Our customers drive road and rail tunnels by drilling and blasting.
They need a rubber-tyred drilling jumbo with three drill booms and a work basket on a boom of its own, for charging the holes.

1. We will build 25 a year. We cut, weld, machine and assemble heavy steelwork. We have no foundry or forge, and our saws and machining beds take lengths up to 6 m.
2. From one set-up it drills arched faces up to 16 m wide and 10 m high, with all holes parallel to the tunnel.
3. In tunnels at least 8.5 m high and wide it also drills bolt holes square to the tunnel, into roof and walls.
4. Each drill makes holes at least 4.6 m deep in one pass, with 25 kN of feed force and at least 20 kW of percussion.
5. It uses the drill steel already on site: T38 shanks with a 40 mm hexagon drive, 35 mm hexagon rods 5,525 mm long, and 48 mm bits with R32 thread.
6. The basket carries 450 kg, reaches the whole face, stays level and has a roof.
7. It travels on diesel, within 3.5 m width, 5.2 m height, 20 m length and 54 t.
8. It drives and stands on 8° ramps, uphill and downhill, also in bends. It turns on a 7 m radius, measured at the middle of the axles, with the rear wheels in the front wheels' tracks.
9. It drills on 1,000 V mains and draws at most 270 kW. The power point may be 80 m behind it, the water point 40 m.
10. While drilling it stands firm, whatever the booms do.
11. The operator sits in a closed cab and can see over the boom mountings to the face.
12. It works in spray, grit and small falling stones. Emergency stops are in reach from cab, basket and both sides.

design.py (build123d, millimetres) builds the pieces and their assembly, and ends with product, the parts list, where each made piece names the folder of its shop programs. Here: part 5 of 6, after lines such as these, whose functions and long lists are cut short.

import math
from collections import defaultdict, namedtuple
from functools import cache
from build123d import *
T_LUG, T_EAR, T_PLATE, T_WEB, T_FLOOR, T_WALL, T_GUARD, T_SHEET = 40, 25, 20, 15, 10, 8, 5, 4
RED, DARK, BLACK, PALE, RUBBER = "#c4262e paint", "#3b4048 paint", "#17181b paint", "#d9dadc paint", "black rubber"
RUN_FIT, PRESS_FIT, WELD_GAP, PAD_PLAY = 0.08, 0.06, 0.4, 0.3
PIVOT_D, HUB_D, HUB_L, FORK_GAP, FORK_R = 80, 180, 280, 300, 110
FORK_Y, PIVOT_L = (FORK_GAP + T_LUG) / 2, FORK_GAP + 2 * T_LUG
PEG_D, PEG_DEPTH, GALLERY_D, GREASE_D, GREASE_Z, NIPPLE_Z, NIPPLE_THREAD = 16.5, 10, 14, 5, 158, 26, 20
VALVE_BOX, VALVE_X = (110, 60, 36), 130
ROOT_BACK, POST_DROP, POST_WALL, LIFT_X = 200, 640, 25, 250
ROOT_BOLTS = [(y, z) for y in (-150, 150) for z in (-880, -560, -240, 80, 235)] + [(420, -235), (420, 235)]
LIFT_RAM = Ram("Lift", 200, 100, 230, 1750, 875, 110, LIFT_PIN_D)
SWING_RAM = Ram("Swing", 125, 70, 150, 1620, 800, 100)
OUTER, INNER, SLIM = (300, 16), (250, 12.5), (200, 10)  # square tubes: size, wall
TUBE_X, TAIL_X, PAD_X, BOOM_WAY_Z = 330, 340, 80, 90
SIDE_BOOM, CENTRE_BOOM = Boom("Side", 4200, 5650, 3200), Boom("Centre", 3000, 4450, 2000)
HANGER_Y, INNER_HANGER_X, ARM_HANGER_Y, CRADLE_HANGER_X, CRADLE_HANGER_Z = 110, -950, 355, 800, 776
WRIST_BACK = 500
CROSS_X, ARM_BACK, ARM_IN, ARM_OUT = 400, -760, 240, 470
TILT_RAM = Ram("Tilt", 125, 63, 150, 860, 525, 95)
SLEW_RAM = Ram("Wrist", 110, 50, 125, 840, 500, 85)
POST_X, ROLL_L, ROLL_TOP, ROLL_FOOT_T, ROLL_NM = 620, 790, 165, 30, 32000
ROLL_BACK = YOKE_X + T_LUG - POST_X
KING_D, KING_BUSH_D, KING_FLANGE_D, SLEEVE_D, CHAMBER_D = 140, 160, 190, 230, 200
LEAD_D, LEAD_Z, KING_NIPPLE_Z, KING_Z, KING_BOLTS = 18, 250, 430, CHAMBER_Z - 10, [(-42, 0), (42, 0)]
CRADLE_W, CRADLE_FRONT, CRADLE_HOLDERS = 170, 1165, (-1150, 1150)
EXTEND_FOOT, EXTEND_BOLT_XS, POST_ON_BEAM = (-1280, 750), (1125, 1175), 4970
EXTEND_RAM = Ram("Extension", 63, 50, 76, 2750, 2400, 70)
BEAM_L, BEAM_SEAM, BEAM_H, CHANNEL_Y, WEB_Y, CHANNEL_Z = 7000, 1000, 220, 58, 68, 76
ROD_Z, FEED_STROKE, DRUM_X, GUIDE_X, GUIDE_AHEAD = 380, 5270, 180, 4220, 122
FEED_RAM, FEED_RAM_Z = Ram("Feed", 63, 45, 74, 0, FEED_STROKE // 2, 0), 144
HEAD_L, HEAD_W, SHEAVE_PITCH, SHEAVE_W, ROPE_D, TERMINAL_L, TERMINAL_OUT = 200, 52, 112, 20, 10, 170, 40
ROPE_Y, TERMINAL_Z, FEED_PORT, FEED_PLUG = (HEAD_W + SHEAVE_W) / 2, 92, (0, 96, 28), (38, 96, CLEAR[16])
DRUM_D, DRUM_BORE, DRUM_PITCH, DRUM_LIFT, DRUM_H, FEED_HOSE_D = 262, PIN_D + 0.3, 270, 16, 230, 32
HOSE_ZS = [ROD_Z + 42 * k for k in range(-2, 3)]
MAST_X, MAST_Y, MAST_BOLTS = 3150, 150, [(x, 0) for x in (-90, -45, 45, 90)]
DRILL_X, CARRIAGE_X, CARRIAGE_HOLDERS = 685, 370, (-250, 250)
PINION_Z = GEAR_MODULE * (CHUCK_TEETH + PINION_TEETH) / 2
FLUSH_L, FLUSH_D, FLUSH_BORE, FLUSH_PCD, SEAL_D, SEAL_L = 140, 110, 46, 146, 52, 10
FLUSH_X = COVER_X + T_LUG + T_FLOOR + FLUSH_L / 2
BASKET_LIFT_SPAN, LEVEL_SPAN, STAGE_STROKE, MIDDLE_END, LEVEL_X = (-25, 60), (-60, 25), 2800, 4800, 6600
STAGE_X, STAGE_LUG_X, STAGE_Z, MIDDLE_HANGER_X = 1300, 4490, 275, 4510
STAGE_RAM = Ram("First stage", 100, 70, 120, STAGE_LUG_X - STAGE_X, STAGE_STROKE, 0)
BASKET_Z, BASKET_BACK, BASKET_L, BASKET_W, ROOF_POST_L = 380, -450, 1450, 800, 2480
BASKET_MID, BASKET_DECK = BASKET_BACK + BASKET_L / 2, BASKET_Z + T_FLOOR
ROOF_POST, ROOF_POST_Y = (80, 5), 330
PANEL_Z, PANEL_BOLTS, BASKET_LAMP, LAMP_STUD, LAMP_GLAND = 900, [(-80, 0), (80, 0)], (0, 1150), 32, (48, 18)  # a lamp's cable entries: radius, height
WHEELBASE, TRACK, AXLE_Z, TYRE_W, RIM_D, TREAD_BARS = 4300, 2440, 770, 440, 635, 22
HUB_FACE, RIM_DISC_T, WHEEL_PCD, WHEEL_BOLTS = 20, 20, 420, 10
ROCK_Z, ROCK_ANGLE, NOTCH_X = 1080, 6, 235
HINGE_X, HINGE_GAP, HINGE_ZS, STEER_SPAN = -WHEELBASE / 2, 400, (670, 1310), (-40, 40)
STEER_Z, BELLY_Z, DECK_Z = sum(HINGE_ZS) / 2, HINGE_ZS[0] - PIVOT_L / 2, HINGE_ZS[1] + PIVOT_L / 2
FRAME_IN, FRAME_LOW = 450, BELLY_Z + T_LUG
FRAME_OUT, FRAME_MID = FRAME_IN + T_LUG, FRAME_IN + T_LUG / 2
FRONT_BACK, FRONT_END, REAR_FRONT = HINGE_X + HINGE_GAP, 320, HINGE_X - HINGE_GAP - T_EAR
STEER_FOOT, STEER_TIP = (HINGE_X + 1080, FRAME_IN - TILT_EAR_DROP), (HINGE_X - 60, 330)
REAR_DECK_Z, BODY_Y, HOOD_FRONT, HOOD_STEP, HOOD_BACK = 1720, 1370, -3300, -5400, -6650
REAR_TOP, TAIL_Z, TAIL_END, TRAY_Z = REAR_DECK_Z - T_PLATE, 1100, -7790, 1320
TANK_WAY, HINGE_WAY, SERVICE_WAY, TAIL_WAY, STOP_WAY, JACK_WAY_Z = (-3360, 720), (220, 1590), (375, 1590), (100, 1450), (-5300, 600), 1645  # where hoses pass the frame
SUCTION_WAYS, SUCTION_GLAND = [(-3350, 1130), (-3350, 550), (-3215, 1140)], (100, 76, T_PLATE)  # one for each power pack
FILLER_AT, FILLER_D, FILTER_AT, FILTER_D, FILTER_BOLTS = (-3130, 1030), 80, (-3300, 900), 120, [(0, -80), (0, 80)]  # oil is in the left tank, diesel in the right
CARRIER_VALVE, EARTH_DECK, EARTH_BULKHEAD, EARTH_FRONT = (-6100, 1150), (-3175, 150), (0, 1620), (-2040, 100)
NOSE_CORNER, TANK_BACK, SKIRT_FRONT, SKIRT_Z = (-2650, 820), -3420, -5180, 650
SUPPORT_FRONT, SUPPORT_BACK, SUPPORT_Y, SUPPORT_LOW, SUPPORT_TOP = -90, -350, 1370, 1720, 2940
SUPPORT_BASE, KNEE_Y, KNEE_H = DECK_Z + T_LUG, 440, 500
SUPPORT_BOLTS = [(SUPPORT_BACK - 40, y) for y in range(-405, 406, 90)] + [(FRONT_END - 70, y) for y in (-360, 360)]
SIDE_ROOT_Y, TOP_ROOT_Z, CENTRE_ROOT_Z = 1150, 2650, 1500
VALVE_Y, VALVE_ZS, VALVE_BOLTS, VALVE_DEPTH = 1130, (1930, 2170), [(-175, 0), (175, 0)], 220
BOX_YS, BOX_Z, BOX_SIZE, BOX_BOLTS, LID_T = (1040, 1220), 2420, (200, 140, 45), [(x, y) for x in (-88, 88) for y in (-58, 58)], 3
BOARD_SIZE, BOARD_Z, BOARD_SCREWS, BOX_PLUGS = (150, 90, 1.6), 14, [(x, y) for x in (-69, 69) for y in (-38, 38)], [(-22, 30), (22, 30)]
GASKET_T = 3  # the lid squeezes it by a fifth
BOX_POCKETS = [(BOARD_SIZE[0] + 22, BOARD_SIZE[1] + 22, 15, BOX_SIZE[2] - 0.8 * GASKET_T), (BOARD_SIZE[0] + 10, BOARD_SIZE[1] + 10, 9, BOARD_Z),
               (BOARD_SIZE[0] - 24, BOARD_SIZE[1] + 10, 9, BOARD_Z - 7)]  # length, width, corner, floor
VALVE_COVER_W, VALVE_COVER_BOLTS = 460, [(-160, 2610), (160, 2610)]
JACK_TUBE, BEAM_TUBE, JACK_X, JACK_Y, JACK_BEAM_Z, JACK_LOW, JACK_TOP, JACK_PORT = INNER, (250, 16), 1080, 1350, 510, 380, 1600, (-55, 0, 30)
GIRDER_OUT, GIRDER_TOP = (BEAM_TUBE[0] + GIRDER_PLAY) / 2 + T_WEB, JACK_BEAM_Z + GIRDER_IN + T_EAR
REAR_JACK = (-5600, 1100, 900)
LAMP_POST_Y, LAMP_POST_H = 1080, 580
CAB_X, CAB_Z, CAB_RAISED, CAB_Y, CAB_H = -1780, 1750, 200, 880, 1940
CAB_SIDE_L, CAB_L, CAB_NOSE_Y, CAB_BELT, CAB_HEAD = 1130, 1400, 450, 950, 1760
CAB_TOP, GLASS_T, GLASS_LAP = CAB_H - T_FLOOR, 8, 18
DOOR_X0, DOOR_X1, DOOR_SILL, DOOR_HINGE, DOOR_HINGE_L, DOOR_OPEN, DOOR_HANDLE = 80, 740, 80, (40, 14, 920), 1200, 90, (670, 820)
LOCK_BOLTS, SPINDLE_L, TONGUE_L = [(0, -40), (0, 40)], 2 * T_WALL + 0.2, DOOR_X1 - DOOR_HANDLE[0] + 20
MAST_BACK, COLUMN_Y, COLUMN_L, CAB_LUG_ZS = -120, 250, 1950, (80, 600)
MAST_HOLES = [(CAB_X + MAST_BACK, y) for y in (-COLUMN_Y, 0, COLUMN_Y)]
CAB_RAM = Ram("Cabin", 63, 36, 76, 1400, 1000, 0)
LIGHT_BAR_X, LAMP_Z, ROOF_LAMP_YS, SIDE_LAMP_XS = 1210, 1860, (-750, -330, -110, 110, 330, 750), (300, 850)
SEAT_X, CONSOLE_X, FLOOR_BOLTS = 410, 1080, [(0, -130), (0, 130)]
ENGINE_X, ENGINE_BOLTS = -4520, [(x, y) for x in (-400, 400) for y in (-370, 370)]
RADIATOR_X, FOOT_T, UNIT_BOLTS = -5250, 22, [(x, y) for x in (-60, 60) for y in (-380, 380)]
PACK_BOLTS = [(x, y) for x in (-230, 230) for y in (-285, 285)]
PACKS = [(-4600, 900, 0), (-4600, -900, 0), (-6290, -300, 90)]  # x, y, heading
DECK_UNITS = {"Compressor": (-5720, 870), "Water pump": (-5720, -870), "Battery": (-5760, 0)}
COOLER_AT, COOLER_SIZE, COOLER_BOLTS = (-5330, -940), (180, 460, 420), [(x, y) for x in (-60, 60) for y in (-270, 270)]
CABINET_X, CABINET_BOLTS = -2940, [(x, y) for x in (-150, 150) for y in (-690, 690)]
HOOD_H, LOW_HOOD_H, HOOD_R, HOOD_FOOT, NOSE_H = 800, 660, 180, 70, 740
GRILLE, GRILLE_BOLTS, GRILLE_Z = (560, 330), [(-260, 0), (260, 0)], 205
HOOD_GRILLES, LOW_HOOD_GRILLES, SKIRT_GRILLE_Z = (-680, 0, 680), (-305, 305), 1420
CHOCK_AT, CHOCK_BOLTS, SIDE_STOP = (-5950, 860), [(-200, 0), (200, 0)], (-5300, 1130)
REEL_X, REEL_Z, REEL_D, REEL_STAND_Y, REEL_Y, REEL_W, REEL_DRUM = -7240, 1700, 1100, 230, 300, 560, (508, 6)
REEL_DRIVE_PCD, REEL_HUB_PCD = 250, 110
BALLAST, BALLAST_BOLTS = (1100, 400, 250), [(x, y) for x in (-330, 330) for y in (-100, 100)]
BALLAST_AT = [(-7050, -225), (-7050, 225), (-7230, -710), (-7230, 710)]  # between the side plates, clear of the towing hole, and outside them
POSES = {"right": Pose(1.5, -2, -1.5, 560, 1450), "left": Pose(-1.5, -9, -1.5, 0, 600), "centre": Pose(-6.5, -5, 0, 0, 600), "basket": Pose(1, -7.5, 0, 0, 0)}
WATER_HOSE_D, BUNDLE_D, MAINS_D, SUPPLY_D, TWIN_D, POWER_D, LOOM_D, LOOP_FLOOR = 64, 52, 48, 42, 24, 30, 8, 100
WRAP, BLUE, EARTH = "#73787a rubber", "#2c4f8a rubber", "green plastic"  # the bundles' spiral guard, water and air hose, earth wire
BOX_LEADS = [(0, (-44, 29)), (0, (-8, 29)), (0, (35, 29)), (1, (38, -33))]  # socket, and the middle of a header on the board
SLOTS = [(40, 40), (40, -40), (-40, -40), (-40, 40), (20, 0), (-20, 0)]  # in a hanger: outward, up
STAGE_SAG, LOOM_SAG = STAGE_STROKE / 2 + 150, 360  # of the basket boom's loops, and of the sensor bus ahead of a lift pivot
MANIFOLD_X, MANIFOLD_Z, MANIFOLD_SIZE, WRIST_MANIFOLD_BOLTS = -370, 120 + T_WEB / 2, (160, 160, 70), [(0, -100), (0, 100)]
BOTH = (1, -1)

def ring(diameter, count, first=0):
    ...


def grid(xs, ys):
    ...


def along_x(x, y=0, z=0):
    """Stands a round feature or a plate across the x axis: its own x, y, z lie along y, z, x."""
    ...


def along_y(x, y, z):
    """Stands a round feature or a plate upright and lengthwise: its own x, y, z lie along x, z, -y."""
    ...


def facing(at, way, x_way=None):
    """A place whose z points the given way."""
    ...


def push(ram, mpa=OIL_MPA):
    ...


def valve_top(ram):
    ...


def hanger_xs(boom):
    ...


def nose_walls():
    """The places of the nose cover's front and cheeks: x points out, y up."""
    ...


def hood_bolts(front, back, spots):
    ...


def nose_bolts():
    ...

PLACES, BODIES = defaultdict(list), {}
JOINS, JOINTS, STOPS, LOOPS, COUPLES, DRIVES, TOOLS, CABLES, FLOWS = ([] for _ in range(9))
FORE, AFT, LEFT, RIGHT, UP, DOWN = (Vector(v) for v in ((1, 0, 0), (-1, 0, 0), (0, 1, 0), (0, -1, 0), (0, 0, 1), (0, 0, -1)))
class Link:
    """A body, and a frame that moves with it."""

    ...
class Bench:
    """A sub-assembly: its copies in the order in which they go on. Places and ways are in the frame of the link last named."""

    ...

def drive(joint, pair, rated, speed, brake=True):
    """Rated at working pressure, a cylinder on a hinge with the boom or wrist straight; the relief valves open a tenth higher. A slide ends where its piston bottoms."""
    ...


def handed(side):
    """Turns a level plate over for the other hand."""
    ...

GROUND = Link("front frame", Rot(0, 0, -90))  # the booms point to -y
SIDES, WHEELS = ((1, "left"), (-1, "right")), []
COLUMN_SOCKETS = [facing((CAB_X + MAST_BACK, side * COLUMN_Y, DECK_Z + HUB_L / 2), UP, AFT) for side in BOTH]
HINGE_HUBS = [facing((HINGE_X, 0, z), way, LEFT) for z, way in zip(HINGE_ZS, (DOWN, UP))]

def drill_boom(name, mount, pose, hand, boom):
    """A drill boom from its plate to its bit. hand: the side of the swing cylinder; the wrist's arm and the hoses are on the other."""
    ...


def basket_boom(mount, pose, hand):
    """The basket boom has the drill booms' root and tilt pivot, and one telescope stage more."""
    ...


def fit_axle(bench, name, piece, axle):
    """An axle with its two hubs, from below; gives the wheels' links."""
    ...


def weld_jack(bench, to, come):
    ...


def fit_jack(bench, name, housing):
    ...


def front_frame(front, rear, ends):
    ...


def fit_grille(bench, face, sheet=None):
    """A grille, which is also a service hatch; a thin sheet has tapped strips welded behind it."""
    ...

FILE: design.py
def rear_frame(rear):
    b = Bench("rear frame", rear)
    wall = b.put("Rear bulkhead", along_x(REAR_FRONT + T_EAR / 2))
    for seat, z in zip(HINGE_HUBS, HINGE_ZS):
        b.mount("Hub", seat, HUB_L, weld=[b.put("Hinge tongue", Pos(HINGE_X, 0, z + side * 100), FORE, 600, weld=wall) for side in BOTH])
    for side in BOTH:
        b.ears("Steering ear", Pos(0, 0, STEER_Z) * handed(side), LEFT * side, wall)
    sides = [b.put("Rear side plate", along_y(0, side * FRAME_MID, 0), AFT, weld=wall) for side in BOTH]
    carriers = [b.put("Axle carrier", along_x(side * FORK_Y - WHEELBASE, 0, ROCK_Z), UP, 800, weld=sides) for side in BOTH]
    b.put("Jack spreader", along_y(REAR_JACK[0], FRAME_IN, REAR_JACK[2]), DOWN, 600, weld=sides)
    b.mount("Engine tray", Pos(0, 0, TRAY_Z - T_PLATE / 2), 500, weld=sides)
    back = b.put("Rear wall", along_x(HOOD_BACK - T_WEB / 2), UP, 1100, weld=sides)
    tail = b.mount("Tail deck", Pos(0, 0, TAIL_Z + T_LUG / 2), weld=sides)
    b.put("Bumper", along_x(TAIL_END - T_LUG / 2), AFT, weld=sides)
    under = [*sides]
    for side, plate in zip(BOTH, sides):
        out = LEFT * side
        b.put("Reel stand", along_y(REEL_X, side * REEL_STAND_Y, REEL_Z), UP, weld=tail)
        floor = b.put("Tank floor", Pos(0, 0, FRAME_LOW + T_WEB / 2) * handed(side), out, weld=plate)
        shell = b.put("Tank wall", Pos(0, 0, (REAR_TOP + FRAME_LOW + T_WEB) / 2) * handed(side), out, weld=[plate, floor])
        end = b.put("Tank back", facing((TANK_BACK - T_WEB / 2, 0, 0), FORE * side, out), AFT, weld=[plate, shell, floor])
        doubler = b.put("Jack doubler", along_y(REAR_JACK[0], side * (FRAME_OUT + T_PLATE / 2), REAR_JACK[2]), out, weld=plate)
        stub = b.mount("Jack stub", facing((REAR_JACK[0], side * (FRAME_OUT + T_PLATE), REAR_JACK[2]), out), weld=doubler)
        weld_jack(b.on(rear.at(Pos(REAR_JACK[0], side * REAR_JACK[1], 0))), stub, out)
        under += [shell, end, b.on(rear).put("Skirt", along_y(0, side * (BODY_Y - T_WALL / 2), 0), out, weld=back)]
    deck = b.mount("Rear deck", Pos(0, 0, REAR_DECK_Z - T_PLATE / 2), weld=under)
    for side in BOTH:
        b.put("Rear fender", along_y(-WHEELBASE, side * TRACK / 2, REAR_TOP - T_WALL / 2), LEFT * side, 600, weld=deck)
        b.mount("Filler", Pos(FILLER_AT[0], side * FILLER_AT[1], REAR_DECK_Z), weld=deck)
    rock = facing((-WHEELBASE, 0, ROCK_Z), AFT, UP)
    b.bushes(rock, carriers[::-1])

    axle = rear.hinge("rear axle swing", "rear axle", rock.position, FORE, 0, (-ROCK_ANGLE, ROCK_ANGLE), holds_by="load")
    housing, wheels = fit_axle(b, "rear", "Rear axle", axle.at(Pos(0, 0, AXLE_Z - ROCK_Z)))
    STOPS.extend({"joint": "rear axle swing", "at": side * ROCK_ANGLE, "between": [housing, plate]} for side, plate in zip(BOTH, sides))
    axle = Link(axle.name, rear.frame)
    b.on(axle).pivot(rock)
    b.on(rear)
    for side, plate in zip(BOTH, sides):
        seats = [("Large grommet", along_x(REAR_FRONT + T_EAR, side * y, z), wall) for y, z in (HINGE_WAY, SERVICE_WAY)]
        seats += [("Large grommet", facing((HOOD_BACK - T_WEB, side * TAIL_WAY[0], TAIL_WAY[1]), AFT), back), ("Tank gland", Pos(TANK_WAY[0], side * TANK_WAY[1], REAR_DECK_Z), deck)]
        seats += [("Small grommet", Pos(STOP_WAY[0], side * STOP_WAY[1], REAR_DECK_Z), deck)]
        for piece, seat, owner in seats:
            b.mount(piece, seat, 60, press=owner)
        for at, way, owner in (((STOP_WAY[0], side * STOP_WAY[1], REAR_TOP), DOWN, deck), ((REAR_JACK[0] + JACK_PORT[0], side * FRAME_IN, JACK_WAY_Z), RIGHT * side, plate)):
            b.put("Small grommet", facing(at, way), [way * 40, AFT * 100, DOWN * 1300], press=owner)
    for at in SUCTION_WAYS:
        b.mount("Suction gland", Pos(*at, REAR_DECK_Z), 60, press=deck)
    b.mount("Return filter", Pos(*FILTER_AT, REAR_DECK_Z), 450)
    b.bolts("M10x25", Pos(*FILTER_AT, REAR_DECK_Z + T_FLOOR), FILTER_BOLTS)
    seat = along_y(CARRIER_VALVE[0], FRAME_IN, CARRIER_VALVE[1])
    b.put("Valve block", seat, DOWN, 900)
    b.step([b.copy("Bolt M16x40", seat * Pos(*at, FOOT_T)) for at in VALVE_BOLTS], [RIGHT * 60, DOWN * 900])
    for face in (Pos(*EARTH_DECK, REAR_DECK_Z), along_x(REAR_FRONT + T_EAR, *EARTH_BULKHEAD)):
        b.mount("Earth stud", face)
    for x, y in BALLAST_AT:
        b.put("Counterweight", Pos(x, y, TAIL_Z), DOWN)
        b.bolts("M24x80", Pos(x, y, TAIL_Z + T_LUG), BALLAST_BOLTS)
    b.mount("Engine", Pos(ENGINE_X, 0, TRAY_Z), 1200)
    b.bolts("M16x40", Pos(ENGINE_X, 0, TRAY_Z + FOOT_T), ENGINE_BOLTS)
    for side, word in SIDES:
        fit_jack(b, f"rear {word}", rear.at(Pos(REAR_JACK[0], side * REAR_JACK[1], 0)))
    return b, wheels


def fit_machinery(b, rear):
    """Everything that stands on the rear deck and the tail, and the covers over it."""
    units = [("Radiator", Pos(RADIATOR_X, 0, TRAY_Z), UNIT_BOLTS), ("Main cabinet", Pos(CABINET_X, 0, REAR_DECK_Z), CABINET_BOLTS), ("Oil cooler", Pos(*COOLER_AT, REAR_DECK_Z), COOLER_BOLTS)]
    units += [("Power pack", Pos(x, y, REAR_DECK_Z) * Rot(0, 0, heading), PACK_BOLTS) for x, y, heading in PACKS]
    units += [(piece, Pos(x, y, REAR_DECK_Z), UNIT_BOLTS) for piece, (x, y) in DECK_UNITS.items()]
    for piece, place, bolts in units:
        b.on(rear).mount(piece, place, 800)
        b.bolts("M16x40", place * Pos(0, 0, FOOT_T), bolts)

    for half, front, back, grilles in (("Hood half", HOOD_FRONT, HOOD_STEP, HOOD_GRILLES), ("Low hood half", HOOD_STEP, HOOD_BACK, LOW_HOOD_GRILLES)):
        h, middle = Bench(half[:-5].lower(), rear.at(Pos(0, 0, REAR_DECK_Z))), (front + back) / 2
        frames = [h.put("Hood arch" if half == "Hood half" else "Hood back", along_x(back + T_FLOOR))]
        shells = [h.put(half, facing((middle, 0, 0), FORE * side, LEFT * side), LEFT * side + UP, weld=frames) for side in BOTH]
        if half == "Hood half":
            h.mount("Hood arch", along_x(front - T_FLOOR), weld=shells)
        for x, side in grid(grilles, BOTH):
            fit_grille(h, facing((middle + x, side * BODY_Y, GRILLE_Z), LEFT * side), shells[side < 0])
        b.take(h, UP, 900)
        b.bolts("M10x20", Pos(0, 0, REAR_DECK_Z + T_SHEET), hood_bolts(front, back, grilles))
    c, walls = Bench("cowl", rear), nose_walls()
    first = c.put("Cowl front", walls[0])
    top = c.mount("Cowl top", Pos(0, 0, REAR_DECK_Z + NOSE_H + T_SHEET / 2), weld=first)
    cheeks = [c.put("Cowl cheek", wall, wall.x_axis.direction, weld=top) for wall in walls[1:]]
    for wall, sheet, spots in zip(walls, [first, *cheeks], (LOW_HOOD_GRILLES, (0,), (0,))):
        for z in spots:
            fit_grille(c, wall * facing((T_SHEET, GRILLE_Z, z), FORE, UP), sheet)
    b.take(c, UP, 900)
    b.bolts("M10x20", Pos(0, 0, REAR_DECK_Z + T_SHEET), nose_bolts())

    for side, name in ((1, "cable reel"), (-1, "water reel")):
        out = LEFT * side
        for x in LOW_HOOD_GRILLES:
            fit_grille(b.on(rear), facing(((HOOD_STEP + HOOD_BACK) / 2 + x, side * BODY_Y, SKIRT_GRILLE_Z), out))
        holder = facing((CHOCK_AT[0], side * BODY_Y, CHOCK_AT[1]), out, AFT * side)
        b.mount("Wheel chock", holder)
        b.bolts("M8x25", holder * Pos(0, 0, T_WEB), CHOCK_BOLTS)
        b.mount("Stop button", facing((SIDE_STOP[0], side * BODY_Y, SIDE_STOP[1]), out))
        b.put("Thin nut M20", facing((SIDE_STOP[0], side * (BODY_Y - T_WALL), SIDE_STOP[1]), -out), [out * -40, DOWN * 700])

        reel = rear.hinge(name, name, (REEL_X, side * REEL_Y, REEL_Z), LEFT).at(facing((0, 0, 0), out))
        seat = facing((REEL_X, side * (REEL_STAND_Y + T_EAR / 2), REEL_Z), out)
        drive(name, b.step([b.copy("Reel motor", seat), b.on(reel).copy("Reel shaft")], UP), 1500, 90)
        b.on(rear).bolts("M16x40", seat * Pos(0, 0, T_WEB), ring(REEL_DRIVE_PCD, 4, 45))
        r = Bench(name, reel)
        last = r.mount("Reel flange", Pos(0, 0, T_PLATE + T_WALL / 2), weld=r.put("Reel disc", Pos(0, 0, T_PLATE / 2)))
        drum = r.mount("Reel drum", Pos(0, 0, T_PLATE + T_WALL), weld=last)
        r.mount("Reel flange", Pos(0, 0, T_PLATE + 1.5 * T_WALL + REEL_W), weld=drum)
        b.on(reel).take(r, UP)
        b.bolts("M16x40", Pos(0, 0, T_PLATE), ring(REEL_HUB_PCD, 4))
        if name == "cable reel":
            b.step([b.copy("Trailing cable", Pos(0, 0, T_PLATE + T_WALL))], in_place="wound")
        else:
            wind_hose(reel.at(Pos(0, 0, T_PLATE + T_WALL)))
        reel_tail(reel.at(Pos(0, 0, T_PLATE + T_WALL)), MAINS_D, RUBBER if side > 0 else BLUE)


def boom_support(front):
    """The box that carries the upper three booms, with the valves and control boxes of all four on its back."""
    b = Bench("boom support", front)
    foot = b.put("Support foot", Pos(0, 0, DECK_Z + T_LUG / 2))
    face = b.put("Support front", along_x(SUPPORT_FRONT - T_LUG / 2), UP, weld=foot)
    webs = [b.put("Support web", along_y(0, side * y, 0), AFT, weld=face) for y, side in grid((280, 900, SUPPORT_Y - 30), BOTH)]
    for side in BOTH:
        b.put("Support knee", along_y(0, side * KNEE_Y, SUPPORT_BASE), FORE, weld=[foot, face])
        webs.append(b.put("Support tie", along_y(0, side * KNEE_Y, SUPPORT_BASE), AFT, weld=[foot, face]))
    back = b.put("Support back", along_x(SUPPORT_BACK + T_EAR / 2), AFT, weld=[foot, *webs])
    b.mount("Support top", Pos(0, 0, SUPPORT_TOP - 1.5 * T_PLATE), weld=[face, back])
    for side in BOTH:
        for z, y in zip(VALVE_ZS, BOX_YS):
            seat = facing((SUPPORT_BACK, side * VALVE_Y, z), AFT, RIGHT)
            b.mount("Valve block", seat)
            b.bolts("M16x40", seat * Pos(0, 0, FOOT_T), VALVE_BOLTS)
            seat = facing((SUPPORT_BACK, side * y, BOX_Z), AFT, DOWN)
            c = Bench(f"control box {len(PLACES['Control box']) + 1}", front.at(seat))
            c.put("Control box")
            c.mount("Control board", Pos(0, 0, BOARD_Z))
            c.bolts("M3x8", Pos(0, 0, BOARD_Z + BOARD_SIZE[2]), BOARD_SCREWS)
            for at in BOX_PLUGS:
                c.mount("Box socket", along_x(BOX_SIZE[0] / 2, *at))
            c.mount("Box gasket", Pos(0, 0, BOX_POCKETS[0][3] + GASKET_T / 2))
            b.take(c, AFT)
            b.mount("Control box lid", seat * Pos(0, 0, BOX_SIZE[2] + LID_T / 2))
            b.bolts("M8x65", seat * Pos(0, 0, BOX_SIZE[2] + LID_T), BOX_BOLTS)
        b.put("Valve cover", along_y(0, side * VALVE_Y, 0), AFT)
        b.bolts("M10x25", facing((SUPPORT_BACK - T_SHEET, side * VALVE_Y, 0), AFT, RIGHT), VALVE_COVER_BOLTS)
    return b


def build_cabin(cabin):
    b, panes = Bench("cabin", cabin), []
    floor = b.put("Cabin floor", Pos(0, 0, T_FLOOR / 2))

    def wall(piece, face, out, glass, to):
        """A wall that stands outside one face of the cabin's room."""
        name = b.put(piece, face * Pos(0, 0, out * T_WALL / 2), face.z_axis.direction * out, weld=to)
        if glass:
            panes.append((b.link, glass, face * Pos(0, 0, out * (T_WALL + GLASS_T / 2)), face.z_axis.direction * out, name))
        return name

    back = wall("Cabin back", along_x(0), -1, "Rear glass", floor)
    sides = [wall("Cabin side", along_y(0, side * CAB_Y, 0), -side, "Side glass", [floor, back]) for side in BOTH]
    nose = wall("Cabin front", along_x(CAB_L), 1, None, floor)
    runs = [Vector(CAB_L - CAB_SIDE_L, side * (CAB_NOSE_Y - CAB_Y)) for side in BOTH]
    corners = [wall("Cabin corner", facing((CAB_SIDE_L, side * CAB_Y, 0), run.cross(UP), run), -side, "Corner glass", [floor, nose, flank]) for side, run, flank in zip(BOTH, runs, sides)]
    screen = wall("Screen frame", facing((CAB_L, 0, CAB_BELT), (CAB_TOP - CAB_BELT, 0, CAB_L - CAB_SIDE_L), LEFT), 1, "Windscreen", [nose, *corners])
    roof = b.mount("Cabin roof", Pos(0, 0, CAB_TOP + T_FLOOR / 2), weld=[back, *sides, screen])
    b.mount("Light bar", along_x(LIGHT_BAR_X), weld=roof)
    spine = b.put("Cabin spine", along_x(-T_WALL - T_PLATE / 2), AFT, weld=back)
    b.put("Cabin bracket", Pos(0, 0, DECK_Z + CAB_RAM.closed - CAB_Z + T_EAR / 2), AFT, weld=spine)
    for z, lug in [(z, b.put("Cabin lug", Pos(0, 0, z), AFT, weld=spine)) for z in CAB_LUG_ZS]:
        for side in BOTH:
            b.mount("Pivot bush", Pos(MAST_BACK, side * COLUMN_Y, z + T_LUG / 2), press=lug)
    for y in ROOF_LAMP_YS:
        b.lamp(along_x(LIGHT_BAR_X + T_FLOOR / 2, y, LAMP_Z), T_FLOOR, behind=[AFT * 25, LEFT * (CAB_Y + 150 - y)])
    for x, side in grid(SIDE_LAMP_XS, BOTH):
        b.lamp(facing((x, side * (CAB_Y + T_WALL), LAMP_Z), LEFT * side), T_WALL, behind=[RIGHT * (side * 400), DOWN * 300, AFT * (x + 300)])
    b.mount("Small grommet", facing((CONSOLE_X, 0, 0), DOWN), press=floor)
    b.put("Console", Pos(CONSOLE_X, 0, T_FLOOR), [AFT * (CONSOLE_X - SEAT_X), UP * 130, LEFT * 1500])
    b.put("Seat", Pos(SEAT_X, 0, T_FLOOR), [UP * 130, LEFT * 1500])
    for x in (SEAT_X, CONSOLE_X):
        b.bolts("M16x40", facing((x, 0, 0), DOWN), FLOOR_BOLTS)
    for (side, word), flank in zip(SIDES, sides):
        at = Vector(DOOR_HINGE[0], side * (CAB_Y + T_WALL + DOOR_HINGE[1]), DOOR_HINGE[2])
        door = cabin.hinge(f"{word} door", f"{word} door", at, UP * side, 0, (0, DOOR_OPEN), after={f"{word} latch": 90}).at(Pos(-at))
        d = Bench(door.name, cabin)
        JOINTS[-1]["holds_by"] = post, leaf = d.step([d.copy("Hinge post", Pos(at) * handed(side)), d.on(door).copy("Hinge leaf", Pos(at) * handed(side))])
        face = along_y(0, side * (CAB_Y + 1.5 * T_WALL), 0)
        plate = d.put("Door", face, FORE, weld=leaf)
        b.take(d, LEFT * side)
        JOINS.append([post, flank, "weld"])
        STOPS.extend({"joint": door.name, "at": at, "between": pair} for at, pair in ((0, [plate, flank]), (DOOR_OPEN, [post, leaf])))
        seat = facing((DOOR_HANDLE[0], side * (CAB_Y + 2 * T_WALL), DOOR_HANDLE[1]), LEFT * side)
        latch = door.hinge(f"{word} latch", f"{word} door handle", seat.position, RIGHT, 0, (0, 90)).at(Pos(-seat.position))
        JOINTS[-1]["holds_by"] = b.step([b.on(door).copy("Door lock", seat), b.on(latch).copy("Door handle", seat)], LEFT * side, 100)
        inside = [RIGHT * (side * 80), UP * 400 + AFT * 200, LEFT * (side * 400)]
        b.put("Door tongue", seat * Pos(0, 0, -SPINDLE_L), inside)
        b.put("Bolt M8x20", seat * Pos(0, 0, -SPINDLE_L - T_WALL) * handed(-1), inside)
        b.on(door).bolts("M8x20", seat * Pos(0, 0, 12), LOCK_BOLTS)
        panes.append((door, "Door glass", face * Pos(0, 0, -side * (T_WALL + GLASS_T) / 2), LEFT * side, plate))
    for link, glass, place, come, frame in panes:
        b.on(link).put(glass, place, come, 15 if glass == "Windscreen" else 100, glue=frame)
    return b


def build_rig():
    """The whole rig in its order of assembly."""
    front = GROUND
    rear = front.hinge("steering", "rear frame", (HINGE_X, 0, STEER_Z), UP, 0, STEER_SPAN).at(Pos(-HINGE_X, 0, -STEER_Z))
    cabin = front.slide("cabin lift", "cabin", (CAB_X + MAST_BACK, 0, CAB_Z), UP, CAB_RAISED, (0, CAB_RAM.stroke)).at(Pos(-MAST_BACK, 0, 0))
    steering = {}
    b, wheels = front_frame(front, rear, steering)
    for seat in COLUMN_SOCKETS:
        b.on(front).mount("Cabin column", seat * Pos(0, 0, -HUB_L / 2), HUB_L + 20)
        b.lock(seat, proud=PEG_DEPTH - RUN_FIT / 2)
    drive("cabin lift", b.ram(CAB_RAM, front, facing((CAB_X + MAST_BACK, 0, DECK_Z), FORE, UP), cabin, CAB_RAISED, UP, 200), push(CAB_RAM), 100)
    b.step([b.copy("Bolt M24x80", facing((x, y, DECK_Z - T_LUG), DOWN)) for x, y in MAST_HOLES], [DOWN * 100, AFT * 500])
    r, rear_wheels = rear_frame(rear)
    b.take(r, AFT, 1500)
    for seat in HINGE_HUBS:
        b.on(rear).pivot(seat)
    for side in BOTH:
        b.pin((STEER_TIP[0], side * STEER_TIP[1], STEER_Z), DOWN)
    fit_machinery(b, rear)
    for wheel in wheels + rear_wheels:
        WHEELS.append([wheel.name, b.on(wheel).step([b.copy("Tyre"), b.copy("Rim")], UP, 600)[0]])
        b.bolts("M20x55", Pos(0, 0, HUB_FACE + RIM_DISC_T), ring(WHEEL_PCD, WHEEL_BOLTS))
    b.on(front).take(boom_support(front), UP, 2000)
    b.bolts("M24x80", Pos(0, 0, SUPPORT_BASE), SUPPORT_BOLTS)
    b.take(build_cabin(cabin), UP, 1600)
    b.on(cabin).bolts("M24x60", Pos(MAST_BACK, 0, DECK_Z + CAB_RAM.closed - CAB_Z + T_EAR))
    for name, face, y, z, hand in (("centre", FRONT_END + T_LUG, 0, CENTRE_ROOT_Z, 1), ("basket", SUPPORT_FRONT, 0, TOP_ROOT_Z, 1),
                                   ("left", SUPPORT_FRONT, SIDE_ROOT_Y, TOP_ROOT_Z, -1), ("right", SUPPORT_FRONT, -SIDE_ROOT_Y, TOP_ROOT_Z, 1)):
        mount = front.at(Pos(face + T_LUG + ROOT_BACK, y, z))
        boom = basket_boom(mount, POSES[name], hand) if name == "basket" else drill_boom(name, mount, POSES[name], hand, CENTRE_BOOM if name == "centre" else SIDE_BOOM)
        b.on(mount).take(boom, [FORE * 30, UP * 3500] if name == "basket" else [FORE * 30, RIGHT * (hand * 1500)] if y else [FORE * 30, UP * 200, FORE * 1200])
        for u, v in ROOT_BOLTS:
            b.put("Bolt M24x80", along_x(-ROOT_BACK, hand * u, v), [FORE * 100, LEFT * (hand * (math.copysign(260, u) - u)), UP * 2500])
    carrier_cables(front, rear, cabin)
    carrier_hoses(front, rear, steering)
    return b


# ==== Hoses, ropes and cables


def line(d, *points, finish=RUBBER):
    """A hose, cable or rope through (link, point, direction), each in its link's frame."""
    CABLES.append({"d": d, "finish": finish, "through": [[link.name, link.point(at), link.way(way)] for link, at, way in points]})


def leaving(point):
    return point[0], point[1], -point[2]


def port(body, ram, x=0):
    """The hose port on a cylinder's valve."""
    return body, valve_top(ram) + FORE * x, DOWN


def hanging(a, b, depth, aside=0):
    """Three points of a loop that hangs between two others, clear of the floor; aside: how far a boom below pushes it to the left."""
    p, q = a[0].point(a[1]), b[0].point(b[1])
    low, run = max(min(p.Z, q.Z) - depth, LOOP_FLOOR + depth % 200), Vector(q.X - p.X, q.Y - p.Y)
    first, last, foot = Link(a[0].name, Pos()), Link(b[0].name, Pos()), Vector(p.X, p.Y, low) + a[0].way(LEFT) * aside
    return [(first, foot + run * 0.22 + UP * ((p.Z - low) / 2), DOWN), (first, foot + run * 0.5, run), (last, foot + run * 0.78 + UP * ((q.Z - low) / 2), UP)]


def from_valves(name, k, box=False):
    """The way from a boom's valve block or control box round the end of the support; k picks one of six lanes."""
    side, upper = (1 if name in ("left", "basket") else -1), name in ("left", "right")
    out, rise = 60 * (k // 3), 56 * (k % 3 - 1)
    y, z = side * (SUPPORT_Y + 40 + out), VALVE_ZS[upper] + rise
    way = [(GROUND, (SUPPORT_BACK - 130 - out, side * (VALVE_Y + 145), z), LEFT * side), (GROUND, (SUPPORT_BACK + 20, y, z), FORE)]
    if box:
        z = VALVE_ZS[upper] + 110
        way = [(GROUND, box_socket(side, upper, 1), DOWN), (GROUND, (SUPPORT_BACK - 40, side * (VALVE_Y + 190), VALVE_ZS[1] + 105), LEFT * side), (GROUND, (SUPPORT_BACK + 100, y, z), FORE)]
    way.append((GROUND, (SUPPORT_FRONT + 20, y, z), FORE))
    if upper:
        return way
    x = SUPPORT_FRONT + 130 + 56 * (6 if box else k)
    return [*way, (GROUND, (x, side * (SUPPORT_Y - 200), SUPPORT_LOW + 35), RIGHT * side), (GROUND, (x, side * (SUPPORT_Y - 450), SUPPORT_LOW + 35), RIGHT * side)]


def box_socket(side, upper, outer):
    return SUPPORT_BACK - BOX_PLUGS[0][1], side * (BOX_YS[upper] + BOX_PLUGS[outer][0]), BOX_Z - BOX_SIZE[0] / 2 - 22


def through_hanger(link, x, y, k, way=FORE, z=0):
    return link, (x, y + math.copysign(1, y) * (HANGER_Y + SLOTS[k][0]), z + SLOTS[k][1]), way


def along_boom(outer, boom, side, k):
    """A lane through the hangers of an outer tube."""
    return [through_hanger(outer, x, side * OUTER[0] / 2, k) for x in hanger_xs(boom)]


def root_way(name, mount, side, k):
    """The slack of a lane beside a boom's post."""
    if name == "basket":
        return [(mount, (500 + 60 * k, 450, -760), FORE + RIGHT), (mount, (760 + 60 * k, 0, -780), RIGHT), (mount, (900 + 60 * k, -260, -520), UP)]
    if name == "centre":
        return [(mount, (150, -640 - 56 * k, 250), FORE), (mount, (750, -520 - 40 * k, -150 - 50 * k), FORE)]
    return [(mount, (550, side * (300 + 30 * k), -620 - 45 * k), FORE)]


def spare_loop(name, mount, side):
    """The deeper loop of the wrist manifold's bundle beside a boom's post, which pays out at full swing and stroke."""
    if name == "centre":
        return [*root_way(name, mount, side, 2)[:1], (mount, (440, -650, -330), DOWN), (mount, (830, -620, -770), FORE + LEFT * 0.3)]
    return [(mount, (230, side * 330, -750), FORE + DOWN * 1.5 + LEFT * (side * 0.2)), (mount, (620, side * 360, -1090), FORE)]


def root_lines(name, hand, mount, outer, ends):
    """Twin hoses of the lift and swing cylinders, and the bus to the two sensors at a boom's root."""
    side = -hand
    line(TWIN_D, *from_valves(name, 3), *root_way(name, mount, side, 3), along_boom(outer, SIDE_BOOM, side, 4)[0], (outer, (1420, side * 320, -300), DOWN),
         (outer, (1680, side * 160, -690), FORE * 2 + LEFT * hand), port(ends["lift barrel"], LIFT_RAM))
    line(TWIN_D, *from_valves(name, 4), *root_way(name, mount, side, 4), (outer, (1020, side * 420, 60), UP), (outer, (1100, 0, 400), LEFT * hand),
         (ends["swing barrel"], valve_top(SWING_RAM) + Vector(200, 0, 130), AFT), port(ends["swing barrel"], SWING_RAM))
    line(LOOM_D, *from_valves(name, 0, box=True), *root_way(name, mount, side, 5), (mount, (150, side * 330, 100), UP), (mount, (40, side * 120, 330), LEFT * hand), ends["swing"])
    line(LOOM_D, leaving(ends["swing"]), (mount, (60, side * 200, 360), LEFT * side), (outer, (0, side * 340, 120), DOWN), ends["lift"])


def boom_hoses(name, boom, hand, links, ends):
    mount, outer, inner, link, yoke, roll, cradle, feed = links
    side, wrist = -hand, inner.at(Pos(boom.tilt_x + MANIFOLD_X, 0, MANIFOLD_Z + MANIFOLD_SIZE[2]))
    root_lines(name, hand, mount, outer, ends)
    line(TWIN_D, *from_valves(name, 5), *root_way(name, mount, side, 6), (outer, (520, side * 380, 100), UP + AFT), (outer, (260, side * 150, 300), LEFT * hand + AFT),
         (outer, (190, 0, 180), DOWN), (outer, (TUBE_X - T_EAR, 0, 82), FORE), (outer, (TUBE_X + VALVE_X - VALVE_BOX[0] / 2, 0, 79), FORE))

    def telescope(k):
        lane, far = along_boom(outer, boom, side, k), through_hanger(inner, boom.tilt_x + INNER_HANGER_X, side * INNER[0] / 2, k)
        return [*lane, *hanging(lane[-1], far, boom.stroke / 2 + 60 * k, side * 30 * (k == 2)), far]

    for k in (0, 1):  # the drill's bundles
        lane, under = telescope(k), through_hanger(link.at(Pos(0, side * ARM_HANGER_Y, 0) * Rot(-90, 0, 0)), 0, HUB_D / 2 + T_EAR, k)
        drop = POSES[name].sag - 130 * k
        line(BUNDLE_D, *from_valves(name, 2 - k), *root_way(name, mount, side, k), *lane, (inner, (boom.tilt_x - 760 - 60 * k, side * 185, -200 - 80 * k), DOWN * 3 + FORE),
             (inner, (boom.tilt_x - 450, side * (300 + 60 * k), -520 - 90 * k), FORE), under,
             (yoke, (250 + 60 * k, side * 330, -0.6 * drop), DOWN * 2 + FORE), (yoke, (POST_X + 450, side * 120 - 230 - 60 * k, -drop), FORE),
             (cradle, (1450 - 110 * k, -400 if side < 0 else -300, 100), UP), (cradle, (1200, -250, CRADLE_HANGER_Z + SLOTS[k][1]), AFT),
             through_hanger(cradle, CRADLE_HANGER_X, -CRADLE_W / 2 - T_WEB, k, AFT, CRADLE_HANGER_Z),
             (cradle, (-250, -330, 520 - 120 * k), AFT), (feed, (MAST_X + 400, -230, HOSE_ZS[3 - 2 * k] - 120), AFT + UP), (feed, (MAST_X + T_PLATE / 2, -MAST_Y, HOSE_ZS[3 - 2 * k]), AFT), finish=WRAP)
    line(BUNDLE_D, *from_valves(name, 0), *spare_loop(name, mount, side), *telescope(2), (wrist, (-430, side * 170, 10), FORE + UP + LEFT * hand), (wrist, (-MANIFOLD_SIZE[0] / 2, 0, -12), FORE), finish=WRAP)

    # Twin hoses from the wrist manifold
    line(TWIN_D, (wrist, (-50, hand * 50, 0), UP), (wrist, (-280, hand * 150, -70), DOWN), (wrist, (-320, hand * 150, -450), DOWN), (wrist, (-400, hand * 90, -690), AFT + LEFT * side), port(ends["tilt barrel"], TILT_RAM))
    line(TWIN_D, (wrist, (-50, side * 50, 0), UP), (link, (-380, side * 330, 330), LEFT * side), (link, (-400, side * 560, 180), DOWN), (link, (-400, side * ARM_OUT, 0), LEFT * hand),
         (ends["slew barrel"], (250, 0, -SLEW_RAM.barrel / 2), UP))
    line(TWIN_D, (wrist, (0, hand * 50, 0), UP), (link, (-100, hand * 290, -50), DOWN + FORE * 0.3), (yoke, (200, hand * 150, -620), FORE), (roll, (0, 0, -175), UP))
    over = [[(wrist, (50, y, 0), UP), (link, (100, y, 450), FORE), (yoke, (100, side * 200 + y, 330), FORE)] for y in (-40, 0, 40)]
    line(TWIN_D, *over[1 + side], (cradle, (350, side * 420, 330), FORE), port(ends["bolting barrel"], SLEW_RAM))
    line(TWIN_D, *over[1], (cradle, (-230, side * 250, 560), UP), (cradle, (-700, side * 200, 760), AFT), (cradle, (-1020, side * 110, EXTEND_FOOT[1]), LEFT * hand),
         (cradle, (-1020, side * EXTEND_RAM.barrel / 2, EXTEND_FOOT[1]), LEFT * hand))
    line(TWIN_D, (feed, (MAST_X - T_PLATE / 2, -205, 160), AFT), (feed, (-60, -205, 100), AFT), (feed, (-170, -105, 100), LEFT), (feed, (-70, *FEED_PORT[:2]), FORE), (feed, (0, *FEED_PORT[:2]), FORE))

    # The sensor bus runs on from plug to plug, and to the stroke sensors of feed, feed extension and telescope
    line(LOOM_D, leaving(ends["lift"]), (outer, (450, side * 290, -LOOM_SAG), FORE), *telescope(3), (wrist, (-560, side * 100, 60), LEFT * hand), (wrist, (100, hand * 290, -60), FORE + DOWN), ends["tilt"])
    line(LOOM_D, leaving(ends["tilt"]), (link, (120, hand * 290, 200), UP), (yoke, (-80, hand * 80, 330), FORE + LEFT * side), ends["slew"])
    line(LOOM_D, leaving(ends["slew"]), (yoke, (120, hand * 240, 200), DOWN), (yoke, (POST_X, hand * 200, -520), FORE), (roll, (ROLL_BACK + ROLL_L + 150, 0, -120), UP), ends["roll"])
    line(LOOM_D, leaving(ends["roll"]), (roll, (ROLL_BACK + ROLL_L + 110, 0, 120), UP), (roll, (SLEEVE_D / 2 + 40, 0, LEAD_Z), AFT), (roll, (18, 0, LEAD_Z), AFT))
    line(LOOM_D, leaving(ends["roll"]), (cradle, (1000, -200, 0), FORE), (cradle, (1280, -220, 400), UP), (cradle, (1150, -170, CRADLE_HANGER_Z), AFT),
         through_hanger(cradle, CRADLE_HANGER_X, -CRADLE_W / 2 - T_WEB, 2, AFT, CRADLE_HANGER_Z), (cradle, (-250, -280, 580), AFT), (feed, (MAST_X + 300, -245, 60), AFT),
         (feed, (MAST_X - 200, -225, 70), AFT), (feed, (-60, -225, 80), AFT), (feed, (-200, -100, 100), LEFT), (feed, (-70, *FEED_PLUG[:2]), FORE), (feed, (0, *FEED_PLUG[:2]), FORE))
    line(LOOM_D, leaving(ends["roll"]), (cradle, (560, 380, 350), UP), (cradle, (550, 250, EXTEND_FOOT[1]), RIGHT), (cradle, (550, EXTEND_RAM.barrel / 2, EXTEND_FOOT[1]), RIGHT))
    line(LOOM_D, leaving(ends["lift"]), (outer, (100, side * 290, 150), UP), (outer, (200, side * 60, 180), DOWN + LEFT * hand), (outer, (TUBE_X - 2 * T_EAR, side * 15, 103), FORE),
         (outer, (TUBE_X, side * 15, 103), FORE), (outer, (TUBE_X + VALVE_X - VALVE_BOX[0] / 2, side * 22, 85), FORE))

def basket_hoses(hand, links, ends):
    mount, outer, middle, inner, link = links
    side = -hand
    root_lines("basket", hand, mount, outer, ends)

    def first_stage(k):
        lane, far = along_boom(outer, SIDE_BOOM, side, k), through_hanger(middle, MIDDLE_HANGER_X, side * INNER[0] / 2, {1: 1, 2: 0, 3: 4, 5: 5}[k])
        return [*lane, *hanging(lane[-1], far, STAGE_SAG + 50 * k, 40 + SLOTS[k][0]), far]

    def both_stages(k):
        lane, far = first_stage(k), through_hanger(inner, LEVEL_X + INNER_HANGER_X, side * SLIM[0] / 2, k)
        return [*lane, *hanging(lane[-1], far, STAGE_SAG + 50 * k, 40 + SLOTS[k][0]), far]

    line(TWIN_D, *from_valves("basket", 0), *root_way("basket", mount, side, 0), along_boom(outer, SIDE_BOOM, side, 0)[0], (outer, (1400, side * 220, 330), UP), port(outer.at(Pos(STAGE_X, 0, STAGE_Z)), STAGE_RAM))
    line(TWIN_D, *from_valves("basket", 1), *root_way("basket", mount, side, 1), *both_stages(1), (inner, (LEVEL_X - 650, side * 290, 0), FORE), (inner, (LEVEL_X - 330, side * FORK_Y, 0), LEFT * hand),
         (inner, (LEVEL_X - WRIST_BACK, side * 20, 45), AFT))  # the second stage is fed through its rod
    line(TWIN_D, *from_valves("basket", 2), *root_way("basket", mount, side, 2), *both_stages(2), (inner, (LEVEL_X - 900, side * 190, -380), DOWN), port(ends["tilt barrel"], TILT_RAM))
    line(LOOM_D, leaving(ends["lift"]), (outer, (450, side * 290, -LOOM_SAG), FORE), *both_stages(3), (inner, (LEVEL_X - 750, 0, 130), LEFT * hand), (inner, (LEVEL_X - 250, hand * 320, 40), FORE), ends["tilt"])
    back = link.at(Pos(BASKET_BACK + ROOF_POST[0] / 2, 0, BASKET_DECK))
    line(LOOM_D, leaving(ends["tilt"]), (link, (-120, hand * 300, 150), UP), (link, (BASKET_MID - 500, hand * 200, BASKET_Z - 20), UP), (link, (BASKET_MID - 500, hand * 200, BASKET_DECK + 20), UP), (back, (70, 0, PANEL_Z - 90), UP))
    line(LOOM_D, (back, (25, 50, PANEL_Z + 90), UP), (back, (35, 0, BASKET_LAMP[1] - 60), UP))
    # The panel's stop button has a cable of its own, from the loom at the control box
    beside_bus = [(body, Vector(at) + Vector(12, 0, 12), way) for body, at, way in from_valves("basket", 0, box=True)[1:]]
    line(LOOM_D, (GROUND, box_socket(1, 0, 0), DOWN), *beside_bus, *root_way("basket", mount, side, 6), *both_stages(5), (inner, (LEVEL_X - 600, side * 340, -60), FORE), (inner, (LEVEL_X - 200, side * 320, -200), FORE),
         (link, (-120, side * 300, 150), UP), *[(link, (BASKET_MID - 500, side * 200, z), UP) for z in (BASKET_Z - 20, BASKET_DECK + 20)], (back, (70, side * 40, PANEL_Z - 90), UP))


def feed_lines(feed, ram, drill):
    """The two feed ropes, and the drill's five hoses from the mast round the drum."""
    r, inside = SHEAVE_PITCH / 2, TERMINAL_L - TERMINAL_OUT - T_EAR
    for start, x, way in ((inside, GUIDE_X, FORE), (BEAM_L - inside, DRUM_X, AFT)):
        hub = Vector(x, -way.X * ROPE_Y, FEED_RAM_Z)
        line(ROPE_D, (feed, (start, hub.Y, TERMINAL_Z), way), (ram, hub + DOWN * r, way), (ram, hub + way * r, UP), (ram, hub + UP * r, -way),
             (drill, (CARRIAGE_X - 40 * way.X, hub.Y, hub.Z + r - ROD_Z), -way), finish="steel")
    r = DRUM_PITCH / 2
    for z in HOSE_ZS:
        line(FEED_HOSE_D, (feed, (MAST_X - T_PLATE / 2, -MAST_Y, z), AFT), (ram, (DRUM_X, -r, z), AFT), (ram, (DRUM_X - r, 0, z), LEFT), (ram, (DRUM_X, r, z), FORE), (drill, (0, r, z - ROD_Z), FORE))
    line(TWIN_D, (drill, (40, r, 90), FORE), (drill, (200, r, PINION_Z), FORE), (drill, (300, 45, PINION_Z), RIGHT))
    line(TWIN_D, (drill, (40, r, -84), FORE), (drill, (500, r + 30, -80), FORE), (drill, (FLUSH_X, FLUSH_D / 2, 0), RIGHT))


def reel_tail(drum, d, finish):
    """The inner end of a reel's cable or hose: out through a window of the outer flange, and down the drum to the rotary feed-through."""
    r = REEL_DRUM[0] / 2 + 75
    line(d, (drum, (r, 0, REEL_W), UP), (drum, (r / 2, 0, REEL_W + r / 2), AFT), (drum, (0, 0, REEL_W), DOWN), (drum, (0, 0, -T_PLATE - T_WALL), DOWN), finish=finish)


def wind_hose(drum, layers=3, turns=7):
    """The water hose, wound to and fro on its drum."""
    points = []
    for layer, k in grid(range(layers), range(6 * turns)):
        along = (k if layer % 2 else 6 * turns - k) / (6 * turns)
        points.append((drum.at(Rot(0, 0, 60 * k)), (REEL_DRUM[0] / 2 + WATER_HOSE_D * (layer + 0.6), 0, WATER_HOSE_D * 0.6 + (REEL_W - 1.2 * WATER_HOSE_D) * along), LEFT))
    line(WATER_HOSE_D, *points, finish=BLUE)


def over_hinge(front, rear, y, z):
    """Through a grommet of the rear bulkhead, and in a loop over the frame hinge."""
    return [(rear, (REAR_FRONT - 350, y, z), FORE), (rear, (REAR_FRONT + 60, y, z), FORE), (front, (HINGE_X, y + math.copysign(270, y), z + 20), FORE), (front, (FRONT_BACK + 200, y + math.copysign(230, y), z), FORE)]


def through_tail(rear, side, rise=0):
    return [(rear, (HOOD_BACK + x, side * TAIL_WAY[0], TAIL_WAY[1] + rise), FORE) for x in (-60, 60)]


def past_front_wheel(front, side, dx=0, dy=0):
    """From under a lower valve block toward the front jacks."""
    way = [(SUPPORT_BACK - 50, 1000, VALVE_ZS[0] - 65, DOWN), (SUPPORT_BACK - 50, 900, 1690, DOWN), (-150, 880, 1380, FORE), (600, 880, 1380, FORE)]
    return [(front, (x + dx, side * (y + dy), z), heading) for x, y, z, heading in way]


def carrier_cables(front, rear, cabin):
    deck = rear.at(Pos(0, 0, REAR_DECK_Z))

    def cabinet(y, z):
        return deck, (CABINET_X - 200, y, z), AFT

    # Mains: slip rings to cabinet, cabinet to the five motors; earth to the rear frame and over the hinge
    line(MAINS_D, (rear, (REEL_X + 100, 100, REEL_Z), FORE), *through_tail(rear, 1), (rear, (-5600, 395, TAIL_WAY[1]), FORE), (rear, (-4200, 395, TAIL_WAY[1]), FORE),
         (deck, (-3650, 380, 0), FORE + UP), leaving(cabinet(380, 200)))
    for side in BOTH:
        line(POWER_D, cabinet(side * 560, 545), (deck, (PACKS[0][0] + 270, side * PACKS[0][1], 545), AFT))
        line(TWIN_D, cabinet(side * 540, 300), (deck, (-5200, side * 540, 300), AFT), (deck, (-5560 + 40 * (side > 0), side * 700, 200), AFT))
    line(POWER_D, cabinet(-470, 545), (deck, (-5500, -470, 545), AFT), (deck, (PACKS[2][0] + 120, PACKS[2][1] + 150, 545), AFT))
    line(LOOM_D, cabinet(EARTH_DECK[1], 60), (deck, (*EARTH_DECK, 25), DOWN), finish=EARTH)
    line(LOOM_D, (rear, (REAR_FRONT + T_EAR + 25, *EARTH_BULKHEAD), FORE), (front, (HINGE_X - 50, 0, DECK_Z + 220), FORE), (front, (*EARTH_FRONT, DECK_Z + 25), DOWN), finish=EARTH)
    # 24 V and bus: battery, starter, engine control, carrier valves
    line(16, cabinet(470, 120), (deck, (-5400, 470, 120), AFT), (deck, (-5610, 280, 150), AFT))
    line(16, (deck, (-5610, -280, 150), FORE), (deck, (-5350, -390, 150), FORE), (deck, (-5000, -390, 60), FORE), (rear, (-4800, -270, TRAY_Z + 340), LEFT))
    line(LOOM_D, cabinet(40, 300), (deck, (ENGINE_X + 520, 40, 300), AFT))
    line(LOOM_D, cabinet(445, 90), (deck, (-5150, 445, 90), AFT), (deck, (-5390, 390, -60), DOWN + AFT), (rear, (CARRIER_VALVE[0] + 100, 360, CARRIER_VALVE[1] + 95), DOWN))
    for side in BOTH:
        out = LEFT * side
        line(LOOM_D, cabinet(side * STOP_WAY[1], 60), (deck, (STOP_WAY[0] + 60, side * STOP_WAY[1], 60), AFT), *[(deck, (STOP_WAY[0], side * STOP_WAY[1], z), DOWN) for z in (5, -30)],
             (rear, (SIDE_STOP[0], side * (BODY_Y - 24), SIDE_STOP[1]), out))
        # Cabinet to the control boxes, boxes to valve blocks and front lamp
        line(12, cabinet(side * 420, 40), (deck, (-3260, side * 400, -T_PLATE), DOWN), *over_hinge(front, rear, side * (HINGE_WAY[0] + 40), HINGE_WAY[1]), (front, (-1000, side * 780, 1680), FORE + out),
             (front, (-620, side * 915, 1900), UP), (front, (-400, side * 940, 2270), out), (front, box_socket(side, 0, 0), UP))
        line(LOOM_D, (front, box_socket(side, 0, 0), DOWN), (front, (SUPPORT_BACK - 30, side * (VALVE_Y - 20), VALVE_ZS[1] + 85), out), (front, box_socket(side, 1, 0), UP))
        line(LOOM_D, (front, box_socket(side, 1, 0), DOWN), (front, (SUPPORT_BACK - 30, side * (BOX_YS[1] - 22), VALVE_ZS[1] + 65), DOWN))
        line(LOOM_D, (front, (SUPPORT_BACK - 30, side * VALVE_Y, VALVE_ZS[1] - 65), DOWN), (front, (SUPPORT_BACK - 30, side * VALVE_Y, VALVE_ZS[0] + 65), DOWN))
        line(LOOM_D, *past_front_wheel(front, side), (front, (JACK_X + T_WEB / 2 - LAMP_STUD, side * LAMP_POST_Y, GIRDER_TOP + LAMP_POST_H), FORE))
        for y in BOX_YS:  # inside a box, from its sockets to the board's headers
            box = front.at(facing((SUPPORT_BACK, side * y, BOX_Z), AFT, DOWN))
            for socket, header in BOX_LEADS:
                line(4, (box, (BOX_SIZE[0] / 2 - 14, -side * BOX_PLUGS[socket][0], BOX_PLUGS[socket][1]), AFT), (box, (header[0] + 20, header[1], 33), AFT), (box, (*header, BOARD_Z + BOARD_SIZE[2]), DOWN))
    # Cabin: a loop that follows the lift, then from lamp to lamp round the roof
    line(16, cabinet(350, 40), (deck, (-3240, 350, -T_PLATE), DOWN), *over_hinge(front, rear, HINGE_WAY[0] - 36, HINGE_WAY[1]), (front, (-800, 250, DECK_Z + 40), FORE), (front, (-600, 0, DECK_Z + 50), RIGHT),
         (front, (-1000, -250, DECK_Z + 60), AFT), (front, (-1500, -100, DECK_Z + 120), LEFT), (cabin, (CONSOLE_X - 200, 0, -180), FORE), (cabin, (CONSOLE_X, 0, T_FLOOR), UP))
    line(LOOM_D, (cabin, (CONSOLE_X, 180, 60), LEFT), (cabin, (CAB_SIDE_L - 30, CAB_Y - 20, 300), UP), (cabin, (CAB_SIDE_L - 30, CAB_Y - 20, CAB_HEAD), UP), (cabin, (SIDE_LAMP_XS[1] + 80, CAB_Y - 80, LAMP_Z), AFT),
         (cabin, (SIDE_LAMP_XS[1], CAB_Y + T_WALL - LAMP_STUD, LAMP_Z), LEFT))
    r, x, y = LAMP_GLAND[0], LIGHT_BAR_X + T_FLOOR / 2 + LAMP_GLAND[1], CAB_Y + T_WALL + LAMP_GLAND[1]
    for a, b in zip(ROOF_LAMP_YS, ROOF_LAMP_YS[1:]):
        line(LOOM_D, (cabin, (x, a + r, LAMP_Z), LEFT), (cabin, (x, b - r, LAMP_Z), LEFT))
    for side in BOTH:
        line(LOOM_D, (cabin, (SIDE_LAMP_XS[0] + r, side * y, LAMP_Z), FORE), (cabin, (SIDE_LAMP_XS[1] - r, side * y, LAMP_Z), FORE))
        line(LOOM_D, (cabin, (SIDE_LAMP_XS[1] + r, side * y, LAMP_Z), FORE), (cabin, (x - 50, side * y, LAMP_Z), FORE), (cabin, (x, side * (y - 50), LAMP_Z), RIGHT * side), (cabin, (x, side * (ROOF_LAMP_YS[-1] + r), LAMP_Z), RIGHT * side))
